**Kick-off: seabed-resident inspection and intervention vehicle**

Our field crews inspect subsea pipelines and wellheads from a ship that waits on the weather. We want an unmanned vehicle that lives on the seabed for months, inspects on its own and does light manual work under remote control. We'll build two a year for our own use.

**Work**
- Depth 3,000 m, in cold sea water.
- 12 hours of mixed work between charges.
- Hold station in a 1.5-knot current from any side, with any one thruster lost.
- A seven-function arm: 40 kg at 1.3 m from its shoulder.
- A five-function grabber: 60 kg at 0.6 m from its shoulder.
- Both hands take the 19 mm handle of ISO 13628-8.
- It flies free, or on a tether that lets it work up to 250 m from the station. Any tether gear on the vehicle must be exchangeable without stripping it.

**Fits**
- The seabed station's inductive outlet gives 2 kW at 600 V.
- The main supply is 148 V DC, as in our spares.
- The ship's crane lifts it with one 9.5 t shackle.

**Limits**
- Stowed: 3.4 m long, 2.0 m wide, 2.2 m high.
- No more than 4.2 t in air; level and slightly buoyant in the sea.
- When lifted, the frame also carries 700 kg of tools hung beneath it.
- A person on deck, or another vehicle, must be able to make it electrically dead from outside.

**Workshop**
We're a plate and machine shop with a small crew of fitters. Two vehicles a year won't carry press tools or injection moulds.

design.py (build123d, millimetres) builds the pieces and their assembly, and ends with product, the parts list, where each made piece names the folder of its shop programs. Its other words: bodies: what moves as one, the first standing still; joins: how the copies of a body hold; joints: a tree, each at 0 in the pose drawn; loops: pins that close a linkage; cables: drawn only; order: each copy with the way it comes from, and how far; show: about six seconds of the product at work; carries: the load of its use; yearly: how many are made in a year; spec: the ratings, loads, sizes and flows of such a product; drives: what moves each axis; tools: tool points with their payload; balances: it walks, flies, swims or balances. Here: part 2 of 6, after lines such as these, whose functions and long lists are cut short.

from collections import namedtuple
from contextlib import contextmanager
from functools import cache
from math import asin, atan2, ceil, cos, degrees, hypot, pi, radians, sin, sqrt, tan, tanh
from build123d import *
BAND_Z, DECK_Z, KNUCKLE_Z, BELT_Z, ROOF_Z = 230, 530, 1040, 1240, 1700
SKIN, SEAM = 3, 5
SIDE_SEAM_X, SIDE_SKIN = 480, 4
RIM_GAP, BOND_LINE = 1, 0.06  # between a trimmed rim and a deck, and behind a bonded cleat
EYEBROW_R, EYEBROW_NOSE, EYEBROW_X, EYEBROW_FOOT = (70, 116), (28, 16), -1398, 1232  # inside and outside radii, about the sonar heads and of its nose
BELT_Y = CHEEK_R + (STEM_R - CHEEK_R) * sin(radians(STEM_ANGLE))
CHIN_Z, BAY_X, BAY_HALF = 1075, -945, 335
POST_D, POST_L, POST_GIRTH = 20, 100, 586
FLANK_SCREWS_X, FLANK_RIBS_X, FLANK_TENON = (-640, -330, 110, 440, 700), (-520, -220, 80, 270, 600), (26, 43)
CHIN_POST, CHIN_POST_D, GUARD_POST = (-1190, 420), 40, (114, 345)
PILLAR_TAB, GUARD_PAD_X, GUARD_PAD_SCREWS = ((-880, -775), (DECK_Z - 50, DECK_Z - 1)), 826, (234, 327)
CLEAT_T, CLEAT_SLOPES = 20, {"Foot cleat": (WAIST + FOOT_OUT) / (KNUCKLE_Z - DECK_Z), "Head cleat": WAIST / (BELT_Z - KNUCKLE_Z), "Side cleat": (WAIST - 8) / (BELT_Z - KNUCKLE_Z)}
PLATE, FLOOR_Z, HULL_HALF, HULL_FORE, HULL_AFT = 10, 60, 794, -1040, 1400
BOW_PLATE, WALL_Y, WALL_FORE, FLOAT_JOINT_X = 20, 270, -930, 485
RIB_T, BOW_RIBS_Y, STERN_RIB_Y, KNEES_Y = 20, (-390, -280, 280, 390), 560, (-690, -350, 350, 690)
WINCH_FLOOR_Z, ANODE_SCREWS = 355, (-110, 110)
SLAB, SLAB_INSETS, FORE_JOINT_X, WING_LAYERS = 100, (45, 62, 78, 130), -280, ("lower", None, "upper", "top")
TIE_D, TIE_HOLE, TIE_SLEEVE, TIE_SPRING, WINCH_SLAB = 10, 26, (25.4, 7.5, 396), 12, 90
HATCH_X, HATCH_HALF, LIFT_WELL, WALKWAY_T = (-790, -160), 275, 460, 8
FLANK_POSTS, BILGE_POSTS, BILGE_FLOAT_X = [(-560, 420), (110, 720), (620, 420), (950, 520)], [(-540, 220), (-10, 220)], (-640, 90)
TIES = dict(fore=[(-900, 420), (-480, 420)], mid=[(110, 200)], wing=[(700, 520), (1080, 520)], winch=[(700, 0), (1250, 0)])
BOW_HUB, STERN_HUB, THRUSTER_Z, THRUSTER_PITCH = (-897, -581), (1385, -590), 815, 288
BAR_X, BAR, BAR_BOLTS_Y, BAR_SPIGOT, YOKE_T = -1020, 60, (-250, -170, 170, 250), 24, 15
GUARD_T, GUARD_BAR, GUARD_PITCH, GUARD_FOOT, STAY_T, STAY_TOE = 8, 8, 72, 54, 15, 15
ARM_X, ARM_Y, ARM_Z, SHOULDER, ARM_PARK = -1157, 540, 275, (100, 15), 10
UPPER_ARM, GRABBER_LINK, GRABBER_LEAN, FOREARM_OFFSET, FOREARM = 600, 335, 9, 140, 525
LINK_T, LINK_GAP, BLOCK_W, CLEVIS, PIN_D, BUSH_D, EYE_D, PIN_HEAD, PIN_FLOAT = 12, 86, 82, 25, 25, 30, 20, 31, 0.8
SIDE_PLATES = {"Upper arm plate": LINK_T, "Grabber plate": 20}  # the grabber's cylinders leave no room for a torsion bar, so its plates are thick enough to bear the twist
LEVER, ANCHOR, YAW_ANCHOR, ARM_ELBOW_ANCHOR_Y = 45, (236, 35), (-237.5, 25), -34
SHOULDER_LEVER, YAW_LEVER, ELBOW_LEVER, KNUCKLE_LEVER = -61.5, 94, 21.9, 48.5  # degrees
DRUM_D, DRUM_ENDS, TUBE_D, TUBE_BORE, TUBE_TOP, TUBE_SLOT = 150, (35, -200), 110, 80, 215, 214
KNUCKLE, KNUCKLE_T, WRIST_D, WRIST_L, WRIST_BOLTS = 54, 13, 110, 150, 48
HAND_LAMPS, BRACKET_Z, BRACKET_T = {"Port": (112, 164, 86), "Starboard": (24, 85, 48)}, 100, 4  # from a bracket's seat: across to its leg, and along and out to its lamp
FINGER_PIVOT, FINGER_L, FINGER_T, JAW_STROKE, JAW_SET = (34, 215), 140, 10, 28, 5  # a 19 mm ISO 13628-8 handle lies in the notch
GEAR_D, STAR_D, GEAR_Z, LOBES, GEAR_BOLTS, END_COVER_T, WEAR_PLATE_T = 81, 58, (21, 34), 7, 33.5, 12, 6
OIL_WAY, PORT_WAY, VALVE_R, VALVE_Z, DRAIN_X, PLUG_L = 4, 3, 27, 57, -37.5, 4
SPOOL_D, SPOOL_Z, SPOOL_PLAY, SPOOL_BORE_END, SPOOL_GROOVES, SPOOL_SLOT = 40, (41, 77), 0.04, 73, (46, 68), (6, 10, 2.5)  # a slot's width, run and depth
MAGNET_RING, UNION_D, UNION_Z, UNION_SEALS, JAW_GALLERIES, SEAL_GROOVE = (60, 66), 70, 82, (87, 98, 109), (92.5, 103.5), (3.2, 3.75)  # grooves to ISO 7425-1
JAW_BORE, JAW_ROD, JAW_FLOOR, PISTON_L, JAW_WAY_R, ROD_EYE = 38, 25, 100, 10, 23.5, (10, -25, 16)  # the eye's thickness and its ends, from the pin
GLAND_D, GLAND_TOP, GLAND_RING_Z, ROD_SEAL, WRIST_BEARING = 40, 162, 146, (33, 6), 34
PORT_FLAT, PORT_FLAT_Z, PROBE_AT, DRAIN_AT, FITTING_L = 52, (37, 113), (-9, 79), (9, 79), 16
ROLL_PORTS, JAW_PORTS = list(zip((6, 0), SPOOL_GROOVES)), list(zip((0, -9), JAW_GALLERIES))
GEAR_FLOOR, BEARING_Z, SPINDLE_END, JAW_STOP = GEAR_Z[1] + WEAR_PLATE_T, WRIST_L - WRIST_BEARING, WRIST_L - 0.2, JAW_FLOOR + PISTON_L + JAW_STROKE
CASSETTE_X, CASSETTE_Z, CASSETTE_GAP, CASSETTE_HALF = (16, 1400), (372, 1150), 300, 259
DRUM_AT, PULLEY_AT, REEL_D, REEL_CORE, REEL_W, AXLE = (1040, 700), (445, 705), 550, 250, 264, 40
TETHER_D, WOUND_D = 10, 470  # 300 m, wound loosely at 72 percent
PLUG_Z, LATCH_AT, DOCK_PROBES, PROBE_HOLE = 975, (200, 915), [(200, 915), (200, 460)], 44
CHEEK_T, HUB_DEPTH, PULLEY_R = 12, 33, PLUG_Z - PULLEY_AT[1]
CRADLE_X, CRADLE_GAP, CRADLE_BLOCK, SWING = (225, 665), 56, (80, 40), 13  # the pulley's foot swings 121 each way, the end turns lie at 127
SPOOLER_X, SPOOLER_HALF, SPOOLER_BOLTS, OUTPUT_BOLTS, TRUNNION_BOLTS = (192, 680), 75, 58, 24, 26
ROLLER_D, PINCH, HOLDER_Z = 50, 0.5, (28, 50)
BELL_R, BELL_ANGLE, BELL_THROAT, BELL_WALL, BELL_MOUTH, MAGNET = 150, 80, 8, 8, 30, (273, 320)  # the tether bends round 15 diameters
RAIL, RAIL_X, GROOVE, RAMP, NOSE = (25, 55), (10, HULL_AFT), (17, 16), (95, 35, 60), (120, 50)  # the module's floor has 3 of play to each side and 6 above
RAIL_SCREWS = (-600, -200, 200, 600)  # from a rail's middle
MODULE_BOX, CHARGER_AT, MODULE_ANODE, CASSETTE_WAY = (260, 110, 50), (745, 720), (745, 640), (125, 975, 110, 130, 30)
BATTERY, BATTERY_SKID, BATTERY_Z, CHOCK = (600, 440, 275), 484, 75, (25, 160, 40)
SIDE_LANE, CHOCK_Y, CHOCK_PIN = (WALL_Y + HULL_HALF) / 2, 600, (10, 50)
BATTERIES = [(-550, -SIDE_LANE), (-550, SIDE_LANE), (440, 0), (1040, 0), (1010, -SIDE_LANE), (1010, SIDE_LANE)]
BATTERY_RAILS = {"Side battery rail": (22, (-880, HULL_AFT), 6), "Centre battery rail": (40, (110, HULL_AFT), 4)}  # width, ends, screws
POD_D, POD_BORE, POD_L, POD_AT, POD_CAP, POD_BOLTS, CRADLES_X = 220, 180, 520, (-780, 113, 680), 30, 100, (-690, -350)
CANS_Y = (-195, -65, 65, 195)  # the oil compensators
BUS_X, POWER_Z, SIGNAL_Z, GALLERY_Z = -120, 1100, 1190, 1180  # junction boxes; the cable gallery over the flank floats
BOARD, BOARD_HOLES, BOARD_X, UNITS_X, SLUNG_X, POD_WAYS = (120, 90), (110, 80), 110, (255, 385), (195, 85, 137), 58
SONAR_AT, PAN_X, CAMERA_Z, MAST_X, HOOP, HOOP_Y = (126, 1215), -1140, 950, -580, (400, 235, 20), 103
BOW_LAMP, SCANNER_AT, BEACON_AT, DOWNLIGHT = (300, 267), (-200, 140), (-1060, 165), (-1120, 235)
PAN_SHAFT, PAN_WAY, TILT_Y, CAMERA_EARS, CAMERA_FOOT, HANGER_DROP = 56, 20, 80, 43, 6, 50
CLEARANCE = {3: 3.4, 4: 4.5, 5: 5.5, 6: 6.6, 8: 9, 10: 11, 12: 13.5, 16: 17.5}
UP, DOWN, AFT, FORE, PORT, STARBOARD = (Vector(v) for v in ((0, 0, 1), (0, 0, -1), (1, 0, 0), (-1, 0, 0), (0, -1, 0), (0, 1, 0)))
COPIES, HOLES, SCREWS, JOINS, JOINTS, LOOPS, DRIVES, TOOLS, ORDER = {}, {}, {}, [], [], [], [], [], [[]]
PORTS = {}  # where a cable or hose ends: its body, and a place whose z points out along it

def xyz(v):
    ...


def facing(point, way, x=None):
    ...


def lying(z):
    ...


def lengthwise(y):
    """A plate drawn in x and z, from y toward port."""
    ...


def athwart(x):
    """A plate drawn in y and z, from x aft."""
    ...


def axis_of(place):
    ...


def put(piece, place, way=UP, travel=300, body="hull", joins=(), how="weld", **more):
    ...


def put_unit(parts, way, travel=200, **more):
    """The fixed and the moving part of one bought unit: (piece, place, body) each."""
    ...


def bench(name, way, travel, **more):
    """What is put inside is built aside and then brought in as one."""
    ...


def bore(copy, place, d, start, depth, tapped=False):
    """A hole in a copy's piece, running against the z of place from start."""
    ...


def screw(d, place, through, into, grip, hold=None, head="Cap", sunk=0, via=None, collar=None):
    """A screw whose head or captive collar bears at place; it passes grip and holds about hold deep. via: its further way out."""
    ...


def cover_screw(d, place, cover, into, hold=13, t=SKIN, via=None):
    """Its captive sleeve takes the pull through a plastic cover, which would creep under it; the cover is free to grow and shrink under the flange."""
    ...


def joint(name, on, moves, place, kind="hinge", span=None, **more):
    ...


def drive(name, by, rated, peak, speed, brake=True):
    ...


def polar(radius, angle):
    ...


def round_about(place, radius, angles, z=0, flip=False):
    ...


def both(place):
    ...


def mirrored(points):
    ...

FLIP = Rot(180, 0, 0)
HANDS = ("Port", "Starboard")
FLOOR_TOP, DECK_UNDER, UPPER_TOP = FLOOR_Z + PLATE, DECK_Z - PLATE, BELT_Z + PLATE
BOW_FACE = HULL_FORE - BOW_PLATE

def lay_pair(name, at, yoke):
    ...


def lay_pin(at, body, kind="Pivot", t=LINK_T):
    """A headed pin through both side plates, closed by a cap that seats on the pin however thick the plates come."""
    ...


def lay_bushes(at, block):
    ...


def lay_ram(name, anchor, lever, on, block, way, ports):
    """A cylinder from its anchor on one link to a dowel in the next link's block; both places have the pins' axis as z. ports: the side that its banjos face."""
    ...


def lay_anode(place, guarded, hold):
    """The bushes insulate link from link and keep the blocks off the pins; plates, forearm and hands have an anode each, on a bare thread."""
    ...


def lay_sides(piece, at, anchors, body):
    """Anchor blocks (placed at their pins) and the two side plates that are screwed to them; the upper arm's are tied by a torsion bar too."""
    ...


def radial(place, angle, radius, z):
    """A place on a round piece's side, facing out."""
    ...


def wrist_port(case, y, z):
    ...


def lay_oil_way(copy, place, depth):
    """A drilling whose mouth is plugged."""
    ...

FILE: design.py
def lay_spindle(name, at, body, palm_body):
    """The union's rear gallery feeds the room behind the jaw's piston; the other leads past the piston to the rod's side."""
    out = axis_of(at)
    with bench(name + " spindle", out, 130):
        spindle = put("Wrist spindle", at, out, body=palm_body)
        lay_oil_way(spindle, at * Pos(0, JAW_WAY_R, SPINDLE_END), SPINDLE_END - JAW_GALLERIES[1] + 1)
        lay_oil_way(spindle, radial(at, 90, 30, JAW_STOP + OIL_WAY / 2), 13)
        bore(spindle, radial(at, 90, UNION_D / 2, JAW_GALLERIES[1]), PORT_WAY, 1, UNION_D / 2 - JAW_WAY_R - 1)
        bore(spindle, radial(at, 270, UNION_D / 2, JAW_GALLERIES[0]), PORT_WAY, 1, 21)
        bore(spindle, radial(at, 270, SPOOL_D / 2, SPOOL_BORE_END + 1.5), PORT_WAY, 0, 12)  # drains the cardan shaft's room
        put("Magnet ring", at, -out, 50, palm_body, [spindle], "glue")
        for z in UNION_SEALS:
            put("Union seal", at * Pos(0, 0, z), body=palm_body, in_place="opened")
        rings = put_unit([("Wrist bearing outer", at * Pos(0, 0, BEARING_Z), body), ("Wrist bearing inner", at * Pos(0, 0, BEARING_Z), palm_body)], out, 50)
        JOINS.append([rings[1], spindle, "press"])
    return spindle


def lay_roll_motor(at, case, housing, palm_body):
    """The spool's twelve slots lead oil to and from the gear set's seven chambers in turn. 96 cm3 a turn gives 170 N m at 130 bar,
    200 N m at the ports' relief of 150 bar, and 30 rpm on 4 l/min. What leaks gathers round the magnet ring and drains to the tank."""
    out, body, pitch = axis_of(at), COPIES[housing][2], 360 / LOBES
    wear = put("Wear plate", case * Pos(0, 0, GEAR_Z[1]), -out, 50, body)
    motor = put_unit([("Roll gear ring", case, body), ("Roll gear star", at, palm_body)], -out, 80)
    cover = put("Motor end cover", case * Pos(0, 0, GEAR_Z[0] - END_COVER_T), -out, 30, body)
    for place in round_about(case, GEAR_BOLTS, [k * pitch for k in range(LOBES)], GEAR_Z[0] - END_COVER_T, True):
        screw(8, place, [cover, motor[0], wear], housing, GEAR_FLOOR - GEAR_Z[0] + END_COVER_T, 14)
    for angle in ((k + 0.5) * pitch for k in range(LOBES)):
        mouth = round_about(case, VALVE_R, [angle], GEAR_FLOOR, True)[0]
        bore(wear, mouth, OIL_WAY, -WEAR_PLATE_T - 1, WEAR_PLATE_T + 2)
        bore(housing, mouth, OIL_WAY, 0, VALVE_Z - GEAR_FLOOR + 1)
        outside = PORT_FLAT if round(angle) == 180 else WRIST_D / 2
        lay_oil_way(housing, radial(case, angle, outside, VALVE_Z), outside - SPOOL_D / 2 + 2)
    for ports, d in ((ROLL_PORTS, SPOOL_D), ([*JAW_PORTS, DRAIN_AT], UNION_D)):
        for place in (wrist_port(case, *port) for port in ports):
            bore(housing, place, 8, 0, 10, True)
            bore(housing, place, PORT_WAY, 12, PORT_FLAT - d / 2 - 9)
            put("Hose adaptor", place, axis_of(place), 30, body)
    bore(housing, case * Pos(DRAIN_X, DRAIN_AT[0], BEARING_Z), PORT_WAY, 0, BEARING_Z - 1 - DRAIN_AT[1])  # from the bearings
    place = wrist_port(case, *PROBE_AT)
    bore(housing, place, 8, 0, 21, True)
    put("Angle probe", place, axis_of(place), 40, body)
    return motor


def lay_jaw_cylinder(name, at, palm_body):
    out, body = axis_of(at), name + " piston"
    with bench(body, out, 60):
        piston = put("Jaw piston", at * Pos(0, 0, JAW_PIN), out, body=body)
        put("Piston seal", at * Pos(0, 0, JAW_FLOOR + JAW_SET + PISTON_L / 2), body=body, in_place="opened")
    with bench(name + " gland", out, 100):
        put("Jaw gland", at, out, body=palm_body)
        put("Gland O-ring", at * Pos(0, 0, GLAND_RING_Z), body=palm_body, in_place="opened")
        put("Rod seal", at * Pos(0, 0, GLAND_TOP - ROD_SEAL[1]), out, 20, palm_body)
    return piston


def lay_hand(name, pivot, body, lamp_turn):
    """Knuckle, roll motor, jaw piston and fingers. pivot: z is the pin, x runs along the hand, +y is the lever's side."""
    at = facing((pivot * Pos(KNUCKLE, 0)).position, Plane(pivot).x_dir, -Plane(pivot).y_dir)
    case, out, palm_body, piston = at * Rot(0, 0, lamp_turn), axis_of(at), name + " palm", name + " piston"
    housing = put("Wrist housing", case, out, body=body)
    spindle = lay_spindle(name, at, body, palm_body)
    with bench(name + " nose", out, 30):
        cap = put("Wrist cap", case * Pos(0, 0, WRIST_L), out, body=body)
        put("Wrist seal", at * Pos(0, 0, WRIST_L + 2), -out, 20, body, [cap], "press")
    for place in round_about(case, WRIST_BOLTS, (45, 135, 225, 315), WRIST_L + 13):
        screw(6, place, [cap], housing, 13, 12, sunk=7)
    motor = lay_roll_motor(at, case, housing, palm_body)
    ram = [spindle, lay_jaw_cylinder(name, at, palm_body)]
    keys = round_about(at, 24.5, (0, 180), WRIST_L)
    pins = [put("Short spring pin", key * Pos(0, 0, -10), out, 20, palm_body, [spindle], "press") for key in keys]
    palm = put("Palm", at, out, 90, palm_body, pins, "press")
    for key in keys:
        bore(spindle, key, 6, 0, 11)
        bore(palm, key * FLIP, 6, 0, 11)
    for place in round_about(at, 24.5, (45, 135, 225, 315), WRIST_L + 23):
        screw(6, place, [palm], spindle, 23, 12, sunk=7)
    for side, (turn, y) in (("outer", (0, 17)), ("inner", (180, 6))):
        hinge = at * Rot(0, 0, turn) * Pos(FINGER_PIVOT[0], 0, FINGER_PIVOT[1]) * Rot(90, 0, 0)
        finger, lay = f"{name} {side} finger", hinge * Rot(0, 0, JAW_TURN)
        with bench(finger, out, 70):
            first = put("Finger", lay * Pos(0, 0, y), out, body=finger)
            tie = put(f"Finger tie {side}", lay * Pos(*FINGER_TIE, -y - FINGER_T), -axis_of(hinge), 30, finger, [first], "press")
            put("Finger", lay * Pos(0, 0, -y - FINGER_T), -axis_of(hinge), 30, finger, [tie], "press")
        put("Finger pin", hinge * Pos(0, 0, -37.5), axis_of(hinge), 85, palm_body, [palm], "press")
        joint(finger, palm_body, finger, hinge)
        pin = (at * Pos(0, 0, JAW_PIN)).position
        LOOPS.append({"between": [finger, piston], "type": "slot", "at": xyz(pin), "axis": xyz(axis_of(hinge)), "along": xyz((pin - hinge.position).normalized())})
    put("Jaw pin", at * Pos(0, 0, JAW_PIN) * Rot(90, 0, 0) * Pos(0, 0, -27), axis_of(at * Rot(90, 0, 0)), 70, piston, [ram[1]], "glue")
    knuckle = put("Knuckle", at * FLIP, -out, 30, body)
    for place in round_about(at, WRIST_BOLTS, (0, 180), -KNUCKLE_T, True):  # A4-80; the grabber's stalled elbow pulls 10 kN on one, which yields at 22
        screw(8, place, [knuckle], housing, KNUCKLE_T, 22)
    for place in round_about(at, WRIST_BOLTS, (78, 258), -7, True):  # the housing has both patterns twice, as the two hands clock it differently
        screw(6, place, [knuckle], housing, 7, 13, sunk=KNUCKLE_T - 7)
    lay_bushes(pivot, knuckle)
    lay_anode(case * Pos(WRIST_D / 2, 0, WRIST_L / 3) * Plane.YZ.location, housing, 8)
    seat, hand = case * Pos(WRIST_D / 2, 0, BRACKET_Z) * Plane.YZ.location, HANDS[lamp_turn > 0]
    bracket = put(f"{hand} lamp bracket", seat * Rot(0, 0, 90), axis_of(seat), 30, body)
    for dy in (-20, 5):
        screw(6, seat * Pos(0, dy, BRACKET_T), [bracket], housing, BRACKET_T, 8, "Button")
    leg, *spot = HAND_LAMPS[hand]
    lamp = seat * (Pos(BRACKET_T - leg, *spot) * Rot(0, 90, 0) if hand == "Port" else Pos(-leg, *spot) * Rot(0, -90, 0))
    lay_stud("Work lamp", lamp, bracket, BRACKET_T)
    PORTS[name + " roll"] = (body, case)
    PORTS[name + " lamp"] = (body, lamp * Pos(0, 0, -22) * FLIP)
    joint(name + " roll", body, palm_body, at)
    drive(name + " roll", motor, 170, 200, 180, False)
    joint(name + " jaw", palm_body, piston, at, "slide", (-JAW_SET, JAW_STROKE - JAW_SET))
    drive(name + " jaw", ram, 12400, 16600, 10)  # it closes at 207 bar; its opening port is relieved at 150
    return knuckle, palm, (at * Pos(0, 0, FINGER_PIVOT[1] + 90)).position


def lay_stud(piece, place, sheet, thickness):
    """A unit with an M16 stud behind it, drawn up by a nut."""
    body = COPIES[sheet][2]
    bore(sheet, place, CLEARANCE[16], -1, thickness + 2)
    put(piece, place, axis_of(place), 50, body)
    put("Nut M16", place * Pos(0, 0, -thickness) * FLIP, -axis_of(place), 30, body)


def lay_manipulator(name, y, bow):
    base = Pos(ARM_X, y, ARM_Z) * Rot(0, 0, 180)
    swing, link, hand = name + " swing", name + " upper link", name + " hand"
    arm = name == "arm"
    swung = base * Rot(0, 0, ARM_PARK * arm)
    ahead, inboard = Plane(swung).x_dir, Plane(swung).y_dir
    root = swung * Pos(SHOULDER[0], 0, SHOULDER[1]) * Rot(90, 0, 0)
    shoulder = root * Rot(0, 0, 90 if arm else 90 - GRABBER_LEAN)
    elbow = shoulder * Pos(UPPER_ARM if arm else GRABBER_LINK, 0)
    anchors = [shoulder * Pos(ANCHOR[0], -ANCHOR[1]), elbow * Pos(-ANCHOR[0], ARM_ELBOW_ANCHOR_Y if arm else ANCHOR[1]) * Rot(0, 0, 180)]
    with bench(name, FORE, 400):
        with bench(name + " base", UP, 10):
            foot = put("Arm foot", base * Pos(ARM_X - BOW_FACE, 0, 0) * Plane.YZ.location)
            cheeks = [put("Base cheek", base * Pos(0, 0, z), FORE, 300, joins=[foot]) for z in (LINK_GAP / 2, -LINK_GAP / 2 - LINK_T)]
        with bench(name + " links", FORE, 350):
            block = put("Swing block", swung * Rot(-90, 0, 0), body=swing)
            lay_bushes(base, block)
            lay_bushes(root, block)
            yaw_anchor = base * Pos(*YAW_ANCHOR) * Rot(0, 0, 180)
            yaw_ram = lay_ram(name + " base", yaw_anchor, swung * Pos(*polar(LEVER, YAW_LEVER)), "hull", block, AFT, STARBOARD)
            shoulder_ram = lay_ram(name + " shoulder", anchors[0], root * Pos(*polar(LEVER, SHOULDER_LEVER)), link, block, ahead, -ahead if arm else ahead)
            if arm:
                fore, tube_body = name + " forearm", name + " tube"
                drum = facing((elbow * Pos(0, -FOREARM_OFFSET)).position, UP, -ahead)
                wrist = facing(drum.position - UP * FOREARM, ahead, inboard) * FLIP
                with bench("forearm", ahead, 200):
                    with bench("arm hand", UP, 10):
                        knuckle, palm, grip = lay_hand(name, wrist, hand, 180)
                        wrist_anchor = facing(wrist.position + UP * WRIST_ANCHOR, axis_of(wrist))
                        wrist_ram = lay_ram(name + " wrist", wrist_anchor, wrist * Pos(*polar(LEVER, 180 - KNUCKLE_LEVER)), tube_body, knuckle, -inboard, -inboard)
                    tube = put("Forearm tube", facing(wrist.position, UP, -inboard), UP, 320, tube_body)
                    plug = put("Anchor plug", COPIES[tube][1] * Pos(0, 0, WRIST_ANCHOR), UP, 110, tube_body)
                    for a in (90, 270):
                        screw(6, COPIES[plug][1] * Rot(0, 0, a) * Pos(TUBE_D / 2, 0, 27) * Rot(0, 90, 0), [tube], plug, 15.3, 9.5, "Button")
                    lay_pin(wrist, tube_body)
                    lay_pin(wrist_anchor, tube_body, "Anchor")
                    lay_anode(COPIES[tube][1] * Pos(0, -TUBE_D / 2, WRIST_ANCHOR / 2) * Rot(90, 0, 0), tube, LINK_T)
                    roll = put_unit([("Forearm actuator", drum, fore), ("Forearm actuator output", drum, tube_body)], UP, 60)
                    for a in (45, 135, 225, 315):
                        screw(10, drum * Rot(0, 0, a) * Pos(TUBE_D / 2, 0, -TUBE_TOP - 18) * Rot(0, 90, 0), [tube], roll[1], 15.05, 15, "Button")
                    head = put("Elbow block", elbow, -ahead, 30, fore)
                    for x, z in ELBOW_BOLTS:
                        screw(10, elbow * Pos(x, -54, z) * Rot(-90, 0, 0), [head], roll[0], 14, 16)
                    lay_bushes(elbow, head)
                    elbow_ram = lay_ram(name + " elbow", anchors[1], elbow * Pos(*polar(LEVER, 180 + ELBOW_LEVER)), link, head, -ahead, -ahead)
            else:
                with bench("grabber hand", Plane(shoulder).y_dir, 200):
                    knuckle, palm, grip = lay_hand(name, elbow, hand, -90)
                    elbow_ram = lay_ram(name + " elbow", anchors[1], elbow * Pos(*polar(LEVER, 180 - KNUCKLE_LEVER)), link, knuckle, Plane(shoulder).y_dir, -ahead)
            sides = "Upper arm plate" if arm else "Grabber plate"
            lay_sides(sides, shoulder, anchors, link)
            lay_pin(shoulder, link, t=SIDE_PLATES[sides])
            lay_pin(elbow, link, t=SIDE_PLATES[sides])
        anchor = put("Anchor block", yaw_anchor, AFT, 60)
        for s, cheek in zip((1, -1), cheeks):
            for dy in (-13, 13):
                screw(8, facing((yaw_anchor * Pos(31, dy)).position + UP * s * (LINK_GAP / 2 + LINK_T), UP * s), [cheek], anchor, LINK_T, 13, "Button")
        lay_pin(base, "hull")
        lay_pin(yaw_anchor, "hull", "Anchor")
    for dy, dz in ARM_BOLTS:
        screw(12, facing((BOW_FACE - 15, y + dy, ARM_Z + dz), FORE), [foot], bow, 15, 20, via=[DOWN * 400])
    PORTS[name + " link"] = (link, shoulder)
    # The arm is stowed under the brow, and unfolds before its axes have their whole ranges.
    unfolded = lambda **angles: {"after": {"arm " + axis: angle for axis, angle in angles.items()}} if arm else {}
    joint(name + " base", "hull", swing, base, span=(-60 - ARM_PARK * arm, 60 - ARM_PARK * arm), **unfolded(shoulder=45, elbow=90))
    drive(name + " base", yaw_ram, 600, 1500, 20 if arm else 15)
    joint(name + " shoulder", swing, link, shoulder * FLIP, span=(0, 120) if arm else (-GRABBER_LEAN, 120 - GRABBER_LEAN), **unfolded(elbow=80))
    drive(name + " shoulder", shoulder_ram, 1200 if arm else 850, 1750, 20 if arm else 15)
    if arm:
        PORTS["forearm"] = (fore, drum)
        joint("arm elbow", link, fore, elbow, span=(0, 130), **unfolded(shoulder=45))
        drive("arm elbow", elbow_ram, 520, 1500, 25)
        joint("forearm roll", fore, tube_body, drum, span=(-180, 90), **unfolded(shoulder=45, elbow=90))
        drive("forearm roll", roll, 350, 420, 30)
        joint("arm wrist", tube_body, hand, wrist, span=(0, 120))
        drive("arm wrist", wrist_ram, 320, 850, 30)
    else:
        joint("grabber elbow", link, hand, elbow * FLIP, span=(0, 90))
        drive("grabber elbow", elbow_ram, 1000, 1500, 15)
    TOOLS.append({"on": palm, "at": xyz(grip), "payload_kg": 40 if arm else 60})


def lay_pod(name, y, boards, units, slung):
    """A dry housing. Its relief valve lets trapped pressure out on the way up, and is the port for the vacuum test."""
    at = facing((POD_AT[0], y, POD_AT[2]), AFT, STARBOARD)
    with bench(name, UP, 700):
        tube = put("Pod tube", at)
        for piece, end in (("Pod blind cap", at * FLIP), ("Pod connector cap", at * Pos(0, 0, POD_L))):
            with bench(f"{name} {piece}", axis_of(end), 520):
                cap = put(piece, end)
                for z in (-8, -18):
                    put("Pod O-ring", end * Pos(0, 0, z), in_place="opened")
                if "connector" in piece:
                    for place in round_about(end, POD_WAYS, (30, 90, 150), POD_CAP):
                        bore(cap, place, 24, 0, POD_CAP + 32, True)
                        put("Pod connector", place, AFT, 40)
                    vent = round_about(end, 64, [270], POD_CAP)[0]
                    bore(cap, vent, 16, 0, POD_CAP + 32, True)
                    put("Pod relief valve", vent, AFT, 40)
                    level = facing(end.position + Vector(-26, 0, -38), UP, FORE)
                    tray = put("Pod tray", level, FORE, 30)
                    PORTS[name] = ("hull", level)
                    for dy in (-40, 40):
                        screw(6, facing(end.position + Vector(-30, dy, -10), FORE), [tray], cap, 4, 12)
                    shoe = put("Heat shoe", at * Pos(0, 0, POD_L - 26 - 375), DOWN, 30)
                    for dy in (-30, 30):
                        screw(4, level * Pos(315, dy, 4), [tray], shoe, 4, 8)
                    for unit, x in zip(("Leak probe", *slung), SLUNG_X):
                        box = put(unit, level * Pos(x, 0, 0) * FLIP, DOWN, 30)
                        for dy in (-22, 22):
                            screw(4, level * Pos(x, dy, 4), [tray], box, 4, 6)
                    spots, top = [level * Pos(BOARD_X + i * BOARD_HOLES[0] / 2, j * BOARD_HOLES[1] / 2) for i in (-1, 1) for j in (-1, 1)], 4
                    for board, (spacer, height) in zip(boards, (("Board spacer", 10), ("Tall spacer", 23))):
                        for spot in spots:
                            put(spacer, spot * Pos(0, 0, top), UP, 20)
                        put(board, level * Pos(BOARD_X, 0, top + height), UP, 30)
                        top += height + 1.6
                    for spot in spots:
                        screw(3, spot * Pos(0, 0, top), [], tray, top - 4, 4)
                    for unit, x in zip(units, UNITS_X):
                        box = put(unit, level * Pos(x, 0, 4), UP, 30)
                        for dy in (-40, 40):
                            screw(4, level * Pos(x, dy) * FLIP, [tray], box, 4, 6)
            for place in round_about(end, POD_BOLTS, (0, 90, 180, 270), POD_CAP):
                screw(8, place, [cap], tube, POD_CAP, 15)
    return tube


def lay_batteries(f, y, walls):
    """The modules of one lane slide in from astern on grooved rails and stand between chocks, whose pins take up the rails' play. The chocks amidships are reached through the hull side's windows."""
    piece = "Side battery rail" if y else "Centre battery rail"
    width, (fore, aft), count = BATTERY_RAILS[piece]
    for s, wall in zip((-1, 1), walls):
        back = y + s * (BATTERY[1] / 2 + 10 + width)
        rail = put(piece, facing(((fore + aft) / 2, back, FLOOR_TOP), FORE * s, PORT * s), AFT, 1600 - fore)
        for k in range(count):
            x = fore + 3 * width + k * (aft - fore - 6 * width) / (count - 1)
            screw(8, facing((x, back - s * width, FLOOR_TOP + 40), PORT * s), [rail], wall, width, 8, "Button", collar=None if y else "washer")

    def chock(x, toward):
        at = facing((x, CHOCK_Y * y / SIDE_LANE, FLOOR_TOP + CHOCK[2] / 2), UP, toward)
        with bench(f"chock {x:g} {y:g}", AFT, 1600 - x):
            stop = put("Battery chock", at)
            put("Chock pin", at * Pos(-CHOCK[0] / 2, 0, 0) * Plane.YZ.location, toward, 60, joins=[stop], how="press")
        for dy in (-55, 55):
            screw(10, at * Pos(0, dy, CHOCK[2] / 2), [stop], f["floor"], CHOCK[2], 10)

    row, reach = [x for x, lane in BATTERIES if lane == y], (BATTERY[0] + CHOCK[0]) / 2
    for x in row:
        if x - BATTERY[0] not in row:
            chock(x - reach, AFT)
        put("Battery module", Pos(x, y, BATTERY_Z) * Rot(0, 0, 180), AFT, 1900 - x)
        if x + BATTERY[0] not in row:
            chock(x + reach, FORE)


def lay_inboard(f):
    boxes = [(facing((BUS_X, 0, DECK_UNDER), DOWN, STARBOARD), f["deck"], dict(way=AFT, travel=1600))]
    boxes += [(facing((-20, 0, z), FORE, STARBOARD), f["mid"], dict(path=[[-100, 0, 0], [0, 0, 400]])) for z in (POWER_Z, SIGNAL_Z)]
    for at, wall, way_in in boxes:
        box = put("Junction box", at, **way_in)
        for dy in (-130, 130):
            screw(8, at * Pos(dy, 0, -PLATE) * FLIP, [wall], box, PLATE, 10, "Button", via=[DOWN * 300, AFT * 1600] if at.position.Z == SIGNAL_Z else None)
    cradles = [put("Pod cradle", athwart(x - 12.5), UP, 750) for x in CRADLES_X]
    for x, cradle in zip(CRADLES_X, cradles):
        for y in (-200, 200):
            screw(10, facing((x, y, DECK_UNDER), DOWN), [f["deck"]], cradle, PLATE, 25)
    lay_pod("power pod", -POD_AT[1], ["Power board"], ("Main contactor", "Converter"), ("Precharge unit", "Insulation monitor"))
    lay_pod("control pod", POD_AT[1], ["Valve board"] * 2, ("Network switch", "Computer"), ())
    for x, cradle in zip(CRADLES_X, cradles):
        strap = put("Pod strap", athwart(x - 12.5), UP, 600)
        for y in (-246, 246):
            screw(10, facing((x, y, POD_AT[2] + 40), UP), [strap], cradle, 41, 24)
    lay_block("bilge float", "Bilge float", 2, f["floor"], FLOOR_TOP, mirrored(BILGE_POSTS), AFT, 2200)
    lay_batteries(f, 0, f["low"])
    log = put("Inertial unit", facing((-790, 0, FLOOR_Z), DOWN, AFT), DOWN, 400)
    for place in round_about(COPIES[log][1], 118, (45, 135, 225, 315), 10):
        screw(8, place, [log], f["floor"], 10, 10)
    for piece, s, x, z, span in WALL_UNITS:
        unit = put(piece, facing((x, s * WALL_Y, z), PORT * s, AFT), path=[xyz(PORT * s * 40), [0, 0, 500]])
        for dx, dz in mirrored([(-span[0], span[1]), span]):
            screw(10, facing((x + dx, s * (WALL_Y - UNIT_FOOT), z + dz), PORT * s), [unit], f["walls"][s > 0], UNIT_FOOT, 10, via=[STARBOARD * 200, UP * 500] if s < 0 else None)
    for y in CANS_Y:
        can = put("Compensator", facing((WALL_FORE, y, 1040), AFT, UP), path=[[60, 0, 0], [0, 0, 400]])
        for dz in (-70, 70):
            screw(8, facing((WALL_FORE - 7, y, 1040 + dz), FORE), [f["fore"]], can, 7, 13, "Button", sunk=5)


def lay_reel(name, centre, sides, gap, axle_piece, idler):
    """Square axle, gearmotor to port and its bearing to starboard."""
    at, on = facing((centre[0], 0, centre[1]), PORT, AFT), COPIES[sides[0]][2]
    with bench(name + " axle", PORT, gap + 120):
        axle = put(axle_piece, at * Pos(0, 0, -gap / 2 - CHEEK_T - HUB_DEPTH), body=name)
        if idler == "Slip ring":
            put("Cable bush", at * Pos(AXLE / 2 - 5, 0, 0) * Rot(0, 90, 0), AFT, 20, name, [axle], "glue")
    for piece, turn, side in (("Winch gearmotor", at, sides[0]), (idler, at * FLIP, sides[1])):
        face = turn * Pos(0, 0, gap / 2 + CHEEK_T)
        unit = put_unit([(piece, face, on), (piece + " hub", face, name)], axis_of(turn), 70)
        for place in round_about(face, 105, (45, 135, 225, 315), 12):
            screw(10, place, [unit[0]], side, 12, 12)
        if piece == "Winch gearmotor":
            joint(name, on, name, at)
            drive(name, unit, 260, 380, 120)


def lay_spooler(m, sides):
    """The level wind. The pulley hangs in a cradle that swings about the outgoing tether, one diameter on for each turn of the drum,
    so the fleet angle stays under 1 degree and both runs lie in the groove's plane. The pinch roller gives the pulley 160 N of grip on a slack tether."""
    c, reel, (height, length) = "spooler", "tether pulley", CRADLE_BLOCK
    along_axis = lambda x, way=AFT: facing((x, 0, PLUG_Z), way, STARBOARD)
    with bench(c, UP, 800):
        plates = [put("Actuator plate", along_axis(SPOOLER_X[0]), body=m)]
        unit = put_unit([("Spooling actuator", along_axis(SPOOLER_X[0], FORE), m), ("Spooling actuator output", along_axis(SPOOLER_X[0], FORE), c)], FORE, 60)
        for place in round_about(along_axis(SPOOLER_X[0]), SPOOLER_BOLTS, (45, 135, 225, 315), RIB_T):
            screw(8, place, plates, unit[0], RIB_T, 15)
        blocks = [put("Drive block", along_axis(CRADLE_X[0]), AFT, 30, c)]
        for place in round_about(along_axis(CRADLE_X[0]), OUTPUT_BOLTS, (45, 135, 225, 315), length):
            screw(8, place, blocks, unit[1], length, 15)
        for s in (-1, 1):
            plates.append(put("Cradle plate", lengthwise(s * (CRADLE_GAP + CHEEK_T) / 2 + CHEEK_T / 2), STARBOARD * s, 30, c))
            if s < 0:
                blocks.append(put("Trunnion block", along_axis(CRADLE_X[1] - length), STARBOARD, 30, c))
                put("Pivot bush", along_axis(CRADLE_X[1]), AFT, 30, c, blocks[1:], "press")
            for held, x in zip(blocks, (CRADLE_X[0] + length / 2, CRADLE_X[1] - length / 2)):
                for dx, dz in mirrored([(-10, height / 2 - 10), (10, height / 2 - 10)]):
                    screw(8, facing((x + dx, s * (CRADLE_GAP / 2 + CHEEK_T), PLUG_Z + dz), STARBOARD * s), plates[-1:], held, CHEEK_T, 13)
        at = facing((PULLEY_AT[0], 0, PULLEY_AT[1]), PORT, AFT)
        with bench("pulley", DOWN, 450):
            core = put("Pulley core", at * Pos(0, 0, -10), body=reel)
            for turn in (at, at * FLIP):
                cheek = put("Pulley cheek", turn * Pos(0, 0, 10), axis_of(turn), 30, reel)
                for place in round_about(turn, 215, (30, 150, 270), 18):
                    screw(8, place, [cheek], core, 8, 17, "Button")
        joint("level wind", m, c, along_axis(CRADLE_X[0]), span=(-SWING, SWING))
        drive("level wind", unit, 160, 240, 10)
        lay_reel(reel, PULLEY_AT, plates[1:], CRADLE_GAP, "Pulley axle", "Flange bearing")
        nip = Pos(PULLEY_AT[0], 0, PLUG_Z + (TETHER_D + ROLLER_D) / 2 - PINCH)
        roller = put_unit([("Roller holder", nip, c), ("Pinch roller", nip, "pinch roller")], UP, 90)
        for dx, s in mirrored([(-18, 1), (18, 1)]):
            screw(6, facing(nip.position + (dx, s * (CRADLE_GAP / 2 + CHEEK_T), sum(HOLDER_Z) / 2), STARBOARD * s), [plates[1 + (s > 0)]], roller[0], CHEEK_T, 13)
        joint("pinch roller", c, "pinch roller", facing(nip.position, PORT))
        seat = along_axis(SPOOLER_X[1], FORE)
        with bench("trunnion", AFT, 40):
            plates.append(put("Trunnion plate", along_axis(SPOOLER_X[1]), body=m))
            trunnion = put("Trunnion", seat, FORE, 40, m)
            for place in round_about(seat, TRUNNION_BOLTS, (0, 120, 240), -RIB_T, True):
                screw(6, place, plates[-1:], trunnion, RIB_T, 10)
    for held, x in zip((plates[0], plates[-1]), SPOOLER_X):
        for dz, s in mirrored([(15 - SPOOLER_HALF, 1), (0, 1), (SPOOLER_HALF - 15, 1)]):
            screw(10, facing((x + RIB_T / 2, s * (CASSETTE_GAP / 2 + CHEEK_T), PLUG_Z + dz), STARBOARD * s), [sides[s > 0]], held, CHEEK_T, 18)


def lay_rails(f):
    """Grooved rails behind a funnel of ramps: with the floor's tapered nose they catch a module that is 35 off either way."""
    for s, wall in zip((-1, 1), f["low"]):
        rail = put("Slide rail", facing((sum(RAIL_X) / 2, s * WALL_Y, WINCH_FLOOR_Z + PLATE), FORE * s, PORT * s), AFT, 1500)
        spots = [(rail, sum(RAIL_X) / 2 + dx, CASSETTE_Z[0] + GROOVE[1] + 16) for dx in RAIL_SCREWS]
        for away, z in ((1, CASSETTE_Z[0] + GROOVE[1]), (-1, CASSETTE_Z[0])):
            ramp = put("Rail ramp", facing((HULL_AFT, s * (WALL_Y - RAIL[0] / 2), z), PORT * away, AFT) * Pos(0, 0, -RAIL[0] / 2), AFT, 120)
            spots += [(ramp, HULL_AFT + dx, z + away * dz) for dx, dz in ((20, 35), (62, 43))]
        for held, x, z in spots:
            screw(8, facing((x, s * (WALL_Y - RAIL[0]), z), PORT * s), [held], wall, RAIL[0], 10, collar="washer")


def lay_winch(f):
    lay_rails(f)
    socket = put("Module socket", facing((-10, 0, PLUG_Z), AFT, UP), AFT, 150)
    for dz in (-70, 70):
        screw(8, facing((-4, 0, PLUG_Z + dz), AFT), [socket], f["mid"], 6, 10, "Button")
    for s, hand in zip((-1, 1), HANDS):
        at = facing((-20, s * LATCH_AT[0], LATCH_AT[1] + 43), FORE, DOWN)
        name = hand.lower() + " latch"
        unit = put_unit([("Latch actuator", at, "hull"), ("Latch bolt", at, name)], FORE, 100)
        for dz in (30, 100):
            screw(8, facing(at.position + (PLATE, 0, dz), AFT), [f["mid"]], unit[0], PLATE, 10, "Button")
        joint(name, "hull", name, facing(at.position, UP), "slide", (0, 20))
        drive(name, unit, 800, 1200, 10)
    m = "winch module"
    with bench(m, AFT, 1600, aside={"Latch bolt-1": [0, 0, 20], "Latch bolt-2": [0, 0, 20]}):
        floor = put("Cassette floor", lying(CASSETTE_Z[0]), body=m)
        joint(m, "hull", m, facing((700, 0, CASSETTE_Z[0]), AFT), "slide", (0, 1500), comes_out=True, after={"port latch": 20, "starboard latch": 20})
        sides = [put("Cassette side", lengthwise(y), body=m, joins=[floor]) for y in (-CASSETTE_GAP / 2, CASSETTE_GAP / 2 + CHEEK_T)]
        ends = [put(piece, athwart(x), body=m, joins=[floor, *sides]) for piece, x in (("Cassette front", CASSETTE_X[0]), ("Cassette back", CASSETTE_X[1] - PLATE))]
        probes = [(facing((CASSETTE_X[0], y, z), FORE), ends[0]) for z, y in mirrored([LATCH_AT[::-1]])]
        probes += [(facing((CASSETTE_X[1], y, z), AFT), ends[1]) for z, y in mirrored([p[::-1] for p in DOCK_PROBES])]
        for place, plate in probes:
            screw(12, place * Pos(0, 0, -PLATE) * FLIP, [plate], put("Latch probe", place, axis_of(place), 30, m), PLATE, 20)
        plug = put("Module plug", facing((CASSETTE_X[0], 0, PLUG_Z), FORE, UP), FORE, 100, m)
        for place in round_about(COPIES[plug][1], 70, (30, 210), 6):
            screw(8, place, [plug], ends[0], 6, 10, "Button")
        box = put("Module box", facing((CASSETTE_X[0] + PLATE, 0, PLUG_Z), AFT, STARBOARD), UP, 250, m)
        for dy in (-110, 110):
            screw(8, facing((CASSETTE_X[0], dy, PLUG_Z), FORE), [ends[0]], box, PLATE, 10, "Button")
        at = facing((CASSETTE_X[1], 0, PLUG_Z), AFT, UP)
        bell = put("Fairlead", at, AFT, 140, m)
        magnet = put("Holding magnet", at, AFT, 40, m)
        for place in round_about(at, sum(MAGNET) / 4, (45, 135, 225, 315), -PLATE, True):
            screw(8, place, [ends[1], bell], magnet, PLATE + BELL_WALL, 12)
        at = facing((DRUM_AT[0], 0, DRUM_AT[1]), PORT, AFT)
        with bench("drum", UP, 800, path=[[-80, 0, 0], [0, 0, 800]]):
            core = put("Drum core", at * Pos(0, 0, -REEL_W / 2), body="tether drum")
            for turn in (at, at * FLIP):
                put("Drum flange", turn * Pos(0, 0, REEL_W / 2), axis_of(turn), 30, "tether drum", [core])
            put("Tether", at * Pos(0, 0, -REEL_W / 2), body="tether drum", in_place="wound")
        lay_reel("tether drum", DRUM_AT, sides, CASSETTE_GAP, "Reel axle", "Slip ring")
        lay_spooler(m, sides)
        put("Inductive plug", facing((CASSETTE_X[1] + BELL_MOUTH, 0, PLUG_Z), AFT, UP), AFT, 80, m, [magnet], "magnet")
        at = facing((CHARGER_AT[0], CASSETTE_GAP / 2 + CHEEK_T, CHARGER_AT[1]), STARBOARD, AFT)
        charger = put("Charger", at, STARBOARD, 30, m)
        for dx in (-115, 115):
            screw(8, at * Pos(dx, 0, 8), [charger], sides[1], 8, 12)
        at = facing((MODULE_ANODE[0], -CASSETTE_GAP / 2 - CHEEK_T, MODULE_ANODE[1]), PORT, AFT)
        anode = put("Anode", at, PORT, 30, m)  # the rails insulate the module from the hull's anodes
        for dx in ANODE_SCREWS:
            screw(10, at * Pos(dx, 0, 6), [anode], sides[0], 6, 10)
        lid = put("Cassette lid", lying(CASSETTE_Z[1]), body=m)
        for x in (560, 950, 1330):
            for s, side in zip((-1, 1), sides):
                screw(6, facing((x, s * (CASSETTE_GAP + CHEEK_T) / 2, CASSETTE_Z[1] + 4), UP), [lid], side, 4, 16, sunk=6)
        stack = [put("Winch float", lying(CASSETTE_Z[1] + PLATE + k * WINCH_SLAB), body=m) for k in range(5)]
        lay_ties(TIES["winch"], lid, CASSETTE_Z[1], CASSETTE_Z[1] + PLATE + 5 * WINCH_SLAB, "Long tie rod", m)
        put("Winch top float", lying(CASSETTE_Z[1] + PLATE + 5 * WINCH_SLAB), body=m, joins=stack[-1:], how="glue")


def lay_ties(spots, deck, foot, top, stud, body="hull"):
    """Studs from a deck up through a stack of floats. A sleeve on each locates the slabs within 0.5; disc springs keep 1.6 kN on them when the depth has shrunk the stack by 2."""
    for x, y in spots:
        bore(deck, facing((x, y, foot + PLATE), UP), TIE_D, 0, PLATE + 4, True)
        put(stud, Pos(x, y, foot) * FLIP, UP, 500, body)
        put("Tie sleeve", Pos(x, y, foot + PLATE), UP, 500, body, [deck], "rests")
        put("Float washer", Pos(x, y, top), UP, 120, body)
        put("Disc spring stack", Pos(x, y, top + 5), UP, 120, body)
        put("Nut M10", Pos(x, y, top + 5 + TIE_SPRING), UP, 120, body)


def lay_block(name, piece, count, deck, z, spots, way, travel, turned=False):
    """Slabs bonded to one block, which is screwed to a deck through posts in its lowest slab."""
    spots = [facing((x, y, z), DOWN) for x, y in spots]
    with bench(name, way, travel):
        below = []
        for k in range(count):
            below = [put(piece, lying(z + (k + turned) * SLAB) * Rot(180 * turned, 0, 0), joins=below, how="glue")]
            if k == 0:
                posts = [put("Cover post", spot, DOWN, 110, joins=below, how="glue") for spot in spots]
    for spot, post in zip(spots, posts):
        if not turned:
            bore(below[0], spot * Pos(0, 0, (1 - count) * SLAB), POST_D + 0.2, -8, SLAB + 16)
        screw(8, spot * Pos(0, 0, PLATE), [deck], post, PLATE, 15, "Button", via=[AFT * 700] if spot.position.X > 800 else None)

def lay_floats(f):
    for s, hand in zip((-1, 1), HANDS):
        lay_block(hand.lower() + " flank float", "Flank float", 6, f["deck"], DECK_Z, [(x, s * y) for x, y in FLANK_POSTS], STARBOARD * s, 700, s > 0)
    slabs = {}
    for k in range(4):
        wings = {s: f"{hand} {WING_LAYERS[k]} wing float" if WING_LAYERS[k] else "Wing float" for s, hand in zip((-1, 1), HANDS)}
        layer = {"fore": f"Bow float {k + 1}", "mid": "Mid float" if k < 3 else "Mid top float", **wings, "hatch": "Hatch float" if k < 3 else "Hatch top float"}
        for stack, piece in layer.items():
            turned = piece == "Wing float" and stack == 1
            slabs[stack, k] = put(piece, lying(UPPER_TOP + (k + turned) * SLAB) * Rot(180 * turned, 0, 0), UP, 500, joins=[slabs[stack, k - 1]] if k else [], how="glue")
    lay_ties(mirrored(TIES["fore"] + TIES["mid"] + TIES["wing"]), f["upper"], BELT_Z, UPPER_TOP + 4 * SLAB, "Tie rod")
    return slabs


def lay_posts(places, slabs, skin=SKIN):
    """Bonds a tapped post into the floats behind each screw of a cover; the hole's floor sets its height."""
    posts = []
    for place in places:
        deep = (place * Pos(0, 0, -POST_L)).position
        in_hatch = HATCH_X[0] < deep.X < HATCH_X[1] and abs(deep.Y) < HATCH_HALF
        slab = slabs["hatch" if in_hatch else "fore" if deep.X < FORE_JOINT_X else "mid" if deep.X < FLOAT_JOINT_X else 1 if deep.Y > 0 else -1, int((deep.Z - UPPER_TOP) // SLAB)]
        bore(slab, place, POST_D + 0.2, skin, POST_L)
        posts.append(put("Cover post", place * Pos(0, 0, -skin), axis_of(place), 110, joins=[slab], how="glue"))
    return posts


def lay_cover(piece, place, way, spots, slabs):
    posts = lay_posts(spots, slabs)
    cover = put(piece, place, way, 250)
    for spot, post in zip(spots, posts):
        cover_screw(8, spot, cover, post)
    return cover


def lay_camera(place, seat):
    """Screwed on by the ears of its foot, clear of the sealed body."""
    camera = put("Camera", place, axis_of(place), 30, COPIES[seat][2])
    for ear in round_about(place, CAMERA_EARS, (90, 270), CAMERA_FOOT):
        screw(6, ear, [camera], seat, CAMERA_FOOT, 10)


def lay_bay(f):
    wall = put("Bay wall", BAY_PLACE, FORE)
    at = facing((PAN_X, 0, BELT_Z), DOWN, AFT)
    pan = put_unit([("Pan actuator", at, "hull"), ("Pan actuator output", at, "camera pan")], DOWN)
    for dy in (-28, 28):
        screw(8, facing((PAN_X, dy, UPPER_TOP), UP), [f["upper"]], pan[0], PLATE, 15, "Button")
    with bench("chin", DOWN, 200):
        chin = put("Chin", CHIN_PLACE)
        for x, y in mirrored([DOWNLIGHT]):
            lay_stud("Downlight", facing((x, y, CHIN_Z), DOWN), chin, SKIN)
    for place in round_about(at, 36, (60, 180, 300), BELT_Z - CHIN_Z):
        cover_screw(6, place, chin, pan[0], 9, via=[FORE * 400])
    for (x, y), post in zip(mirrored([CHIN_POST]), f["posts"]):
        cover_screw(8, facing((x, y, CHIN_Z), DOWN), chin, post)
    bore(chin, facing((PAN_X, 0, CHIN_Z), DOWN), PAN_SHAFT + 2, -1, 6)
    at = facing((PAN_X, 0, CHIN_Z - 13), DOWN, STARBOARD)
    bracket = put("Camera bracket", at, DOWN, 30, "camera pan")
    bore(bracket, at * Pos(0, 0, 5), PAN_WAY, -1, 7)
    for place in round_about(at, 20, (90, 270), 5):
        screw(6, place, [bracket], pan[1], 5, 11)
    side = facing((PAN_X, TILT_Y, CAMERA_Z), PORT, FORE)
    tilt = put_unit([("Tilt actuator", side, "camera pan"), ("Tilt actuator output", side, "camera tilt")], PORT)
    for place in round_about(side, 24, (0, 180), -5, True):
        screw(6, place, [bracket], tilt[0], 5, 11)
    lay_camera(side * Pos(0, 0, 82), tilt[1])
    joint("camera pan", "hull", "camera pan", at, span=(-90, 90))
    joint("camera tilt", "camera pan", "camera tilt", side, span=(-90, 90))
    drive("camera pan", pan, 15, 25, 20)
    drive("camera tilt", tilt, 15, 25, 20)
    for y in (-SONAR_AT[0], SONAR_AT[0]):
        head = put("Sonar head", facing((SONAR_BACK - PLATE, y, SONAR_AT[1]), FORE, STARBOARD), FORE)
        for dy in (-76, 76):
            screw(6, facing((SONAR_BACK - PLATE - 8, y + dy, SONAR_AT[1]), FORE), [head], f["sonar"], 8, 8)
    at = facing((SONAR_BACK - PLATE, 0, SONAR_AT[1]), FORE, PORT)
    hood, middle = put("Eyebrow", at, FORE, 150), sum(EYEBROW_R) / 2
    for up, aside in mirrored([(middle, SONAR_AT[0] / 2), (middle / sqrt(2), SONAR_AT[0] + middle / sqrt(2))]):
        screw(8, at * Pos(aside, up, -PLATE) * FLIP, [f["sonar"]], hood, PLATE, 20, "Button")
    return wall


def lay_bow_bar(f, wall):
    spacers = [put("Bar spacer", facing((BAY_X, y, THRUSTER_Z), FORE), FORE, 60) for y in BAR_BOLTS_Y]
    with bench("bow thrusters", FORE, 600):
        bar = put("Cross bar", facing((BAR_X, 0, THRUSTER_Z), STARBOARD, FORE))
        neck = facing((BAR_X - 6, 0, THRUSTER_Z - BAR / 2), DOWN, FORE)
        hanger = put("Camera hanger", facing(neck.position + FORE * RIB_T / 2, AFT, STARBOARD), DOWN, 30, joins=[bar])
        yokes = []
        for s, at in zip((-1, 1), both(BOW_PAIR)):
            back = at * Pos(0, 0, -YOKE_T)
            strut = put("Bar strut", facing(back.position, -axis_of(at), Vector(-1, s, 0)), axis_of(at), 60, joins=[bar])
            yokes.append(put("Bow yoke", back, axis_of(at), 60, joins=[strut]))
        for hand, at, yoke in zip(HANDS, both(BOW_PAIR), yokes):
            lay_pair(hand.lower() + " bow", at, yoke)
        lay_camera(neck * Pos(0, 0, HANGER_DROP), hanger)
    for y, spacer in zip(BAR_BOLTS_Y, spacers):
        bore(bar, facing((BAR_X + BAR / 2, y, THRUSTER_Z), AFT), BAR_SPIGOT + 0.5, -1, 7)
        screw(12, facing((BAR_X - BAR / 2, y, THRUSTER_Z), FORE), [bar], f["fore"], BAY_X + SKIN - BAR_X + BAR / 2, 12)
        bore(wall, facing((BAY_X, y, THRUSTER_Z), FORE), 25, -1, SKIN + 2)


def guard_place(piece, s):
    """A point on the line of a grille's foot: y is up, and z runs from its flat side toward its bent foot."""
    foot, way, lean, _ = GUARDS[piece]
    way = Vector(way[0], -s * way[1])
    return facing((foot[0], -s * foot[1], DECK_Z), way, UP.cross(way)) * Rot(lean, 0, 0)


def stay_seat(piece, s):
    """Where the screw into a guard's stay bears."""
    dx, height, side = STAYS[piece]
    return guard_place(piece, s) * Pos(-s * dx, height, 0 if side > 0 else GUARD_T) * Rot(180 * (side > 0), 0, 0)


def stay_place(piece, s):
    seat = stay_seat(piece, s)
    back = (UP * axis_of(seat).Z - axis_of(seat)).normalized()
    return facing((seat * Pos(0, 0, -GUARD_T)).position, back.cross(UP), back) * Pos(0, 0, -STAY_T / 2)


def stay_heel(piece):
    """Where a standing stay meets the deck, behind the guard's foot, measured from its top screw."""
    low = DECK_Z - stay_place(piece, -1).position.Z
    return low * tan(radians(GUARDS[piece][2])) + (GUARD_FOOT + 1) * (STAYS[piece][2] > 0), low


def lay_guard(piece, s, f):
    """A grille that stands on its bent foot and is screwed to a stay at the top."""
    at, span, deck, mirror_image = guard_place(piece, s), GUARDS[piece][3], f["deck"], piece == "Rear guard" and s > 0
    seat = stay_seat(piece, s)
    if piece not in HUNG_GUARDS:  # its stay is screwed down, as the bow thrusters and the side panel come out past it
        f["stays"][piece, s] = stay = put(piece.replace("guard", "stay"), stay_place(piece, s), STARBOARD * s, 300)
        heel, low = stay_heel(piece)
        for run in (62, 84):
            screw(8, facing((COPIES[stay][1] * Pos(heel + run, low + STAY_TOE, STAY_T / 2)).position, UP), [stay], deck, STAY_TOE, 10, "Button", via=[Vector(-300, 300 * s) if piece == "Exit guard" else FORE * 400])
    if piece == "Rear guard":
        inward = PORT * s
        corner = Vector(GUARD_PAD_X, at.position.Y, DECK_Z) + inward * (GUARD_T / cos(radians(SIDE_LEAN)))
        post = put("Guard post", facing(corner, inward.cross(UP), inward) * Pos(0, 0, -STAY_T / 2), -inward, 150)
        for run in (62, 104):
            screw(8, facing(corner + inward * run + DOWN * PLATE, DOWN), [deck], post, PLATE, 15, "Button")
    guard = put(f"{HANDS[s > 0]} rear guard" if piece == "Rear guard" else piece, at * Rot(0, 0, 180 * mirror_image), axis_of(at) * -STAYS[piece][2], 40)
    screw(8, seat, [guard], f["stays"][piece, s], GUARD_T, 12, "Button")
    for height in GUARD_PAD_SCREWS if piece == "Rear guard" else ():
        screw(8, at * Pos(s * GUARD_PAD_X, height) * FLIP, [guard], post, GUARD_T, 12, "Button")
    heel = at.position + (axis_of(at) - UP * axis_of(at).Z).normalized() * (GUARD_FOOT - 11)
    via = {"Exit guard": [Vector(0, heel.Y / 3)], "Intake guard": [Plane(at).x_dir * (300 if Plane(at).x_dir.X < 0 else -300)]}.get(piece)
    for dx in span:
        screw(8, facing(heel + Plane(at).x_dir * (-dx if mirror_image else dx) + UP * (DECK_Z + GUARD_T - heel.Z), UP), [guard], deck, GUARD_T, 8, "Button", via=via)


def lay_cleats(f, s, wall, spots):
    """Cleats behind a fairing; spots: (piece, a point where its outer face meets a deck, the level way in from there)."""
    cleats = []
    for piece, (x, y, z), (dx, dy) in spots:
        inward, away = Vector(dx, -s * dy).normalized(), UP if z == DECK_Z else DOWN
        corner = Vector(x, -s * y, z) + inward * (wall * hypot(1, CLEAT_SLOPES[piece]) + BOND_LINE)
        cleats.append(put(piece, facing(corner, inward.cross(away), inward) * Pos(0, 0, -CLEAT_T / 2), -inward, 60))
        screw(8, facing(corner + inward * 25 - away * PLATE, -away), [f["deck" if z == DECK_Z else "upper"]], cleats[-1], PLATE, 15, "Button")
    return cleats


def lay_isolator(name, place, wall_panel, lug):
    """The stop: a shorting plug that a finger or a hook draws by its eye out of a cup. The cup is screwed to the frame and only looks through the fairing."""
    bore(wall_panel, place, ISOLATOR_D + 3, -10, 26)
    seat = place * Pos(0, 0, -ISOLATOR_L)
    bore(lug, seat, 16, 0, RIB_T + 4, True)
    put("Isolating socket", seat, axis_of(place), 120)
    put("Isolating plug", seat, axis_of(place), 100, name)
    joint(name, "hull", name, seat, "slide", (0, 90), loose=True)


def lay_ribs(f, side):
    """Ribs that stand on the main deck and are bonded to the side panel up to its knuckle."""
    ribs = []
    for foot, out in PANEL_RIBS:
        corner = side(facing(foot + UP * DECK_Z - out * (SIDE_SKIN * hypot(1, CLEAT_SLOPES["Foot cleat"]) + BOND_LINE), -out, UP))
        inward = axis_of(corner)
        ribs.append(put("Panel rib", facing(corner.position, inward.cross(UP), inward) * Pos(0, 0, -STAY_T / 2), -inward, 100))
        for run in (28, 68):
            screw(8, facing(corner.position + inward * run + DOWN * PLATE, DOWN), [f["deck"]], ribs[-1], PLATE, 15, "Button")
    return ribs


def lay_upper_flank(piece, place, spots, s, slabs):
    """Screwed on along the roof; below, the tenons of its bonded ribs drop into the upper deck, so that no screw shows."""
    posts = lay_posts(spots, slabs)
    with bench(piece.lower(), UP, 500):
        cover = put(piece, place)
        for x in FLANK_RIBS_X:
            put("Flank rib", facing((x + s * CLEAT_T / 2, s * BELT_Y, BELT_Z), FORE * s, PORT * s), PORT * s, 40, joins=[cover], how="glue")
    for spot, post in zip(spots, posts):
        cover_screw(8, spot, cover, post)
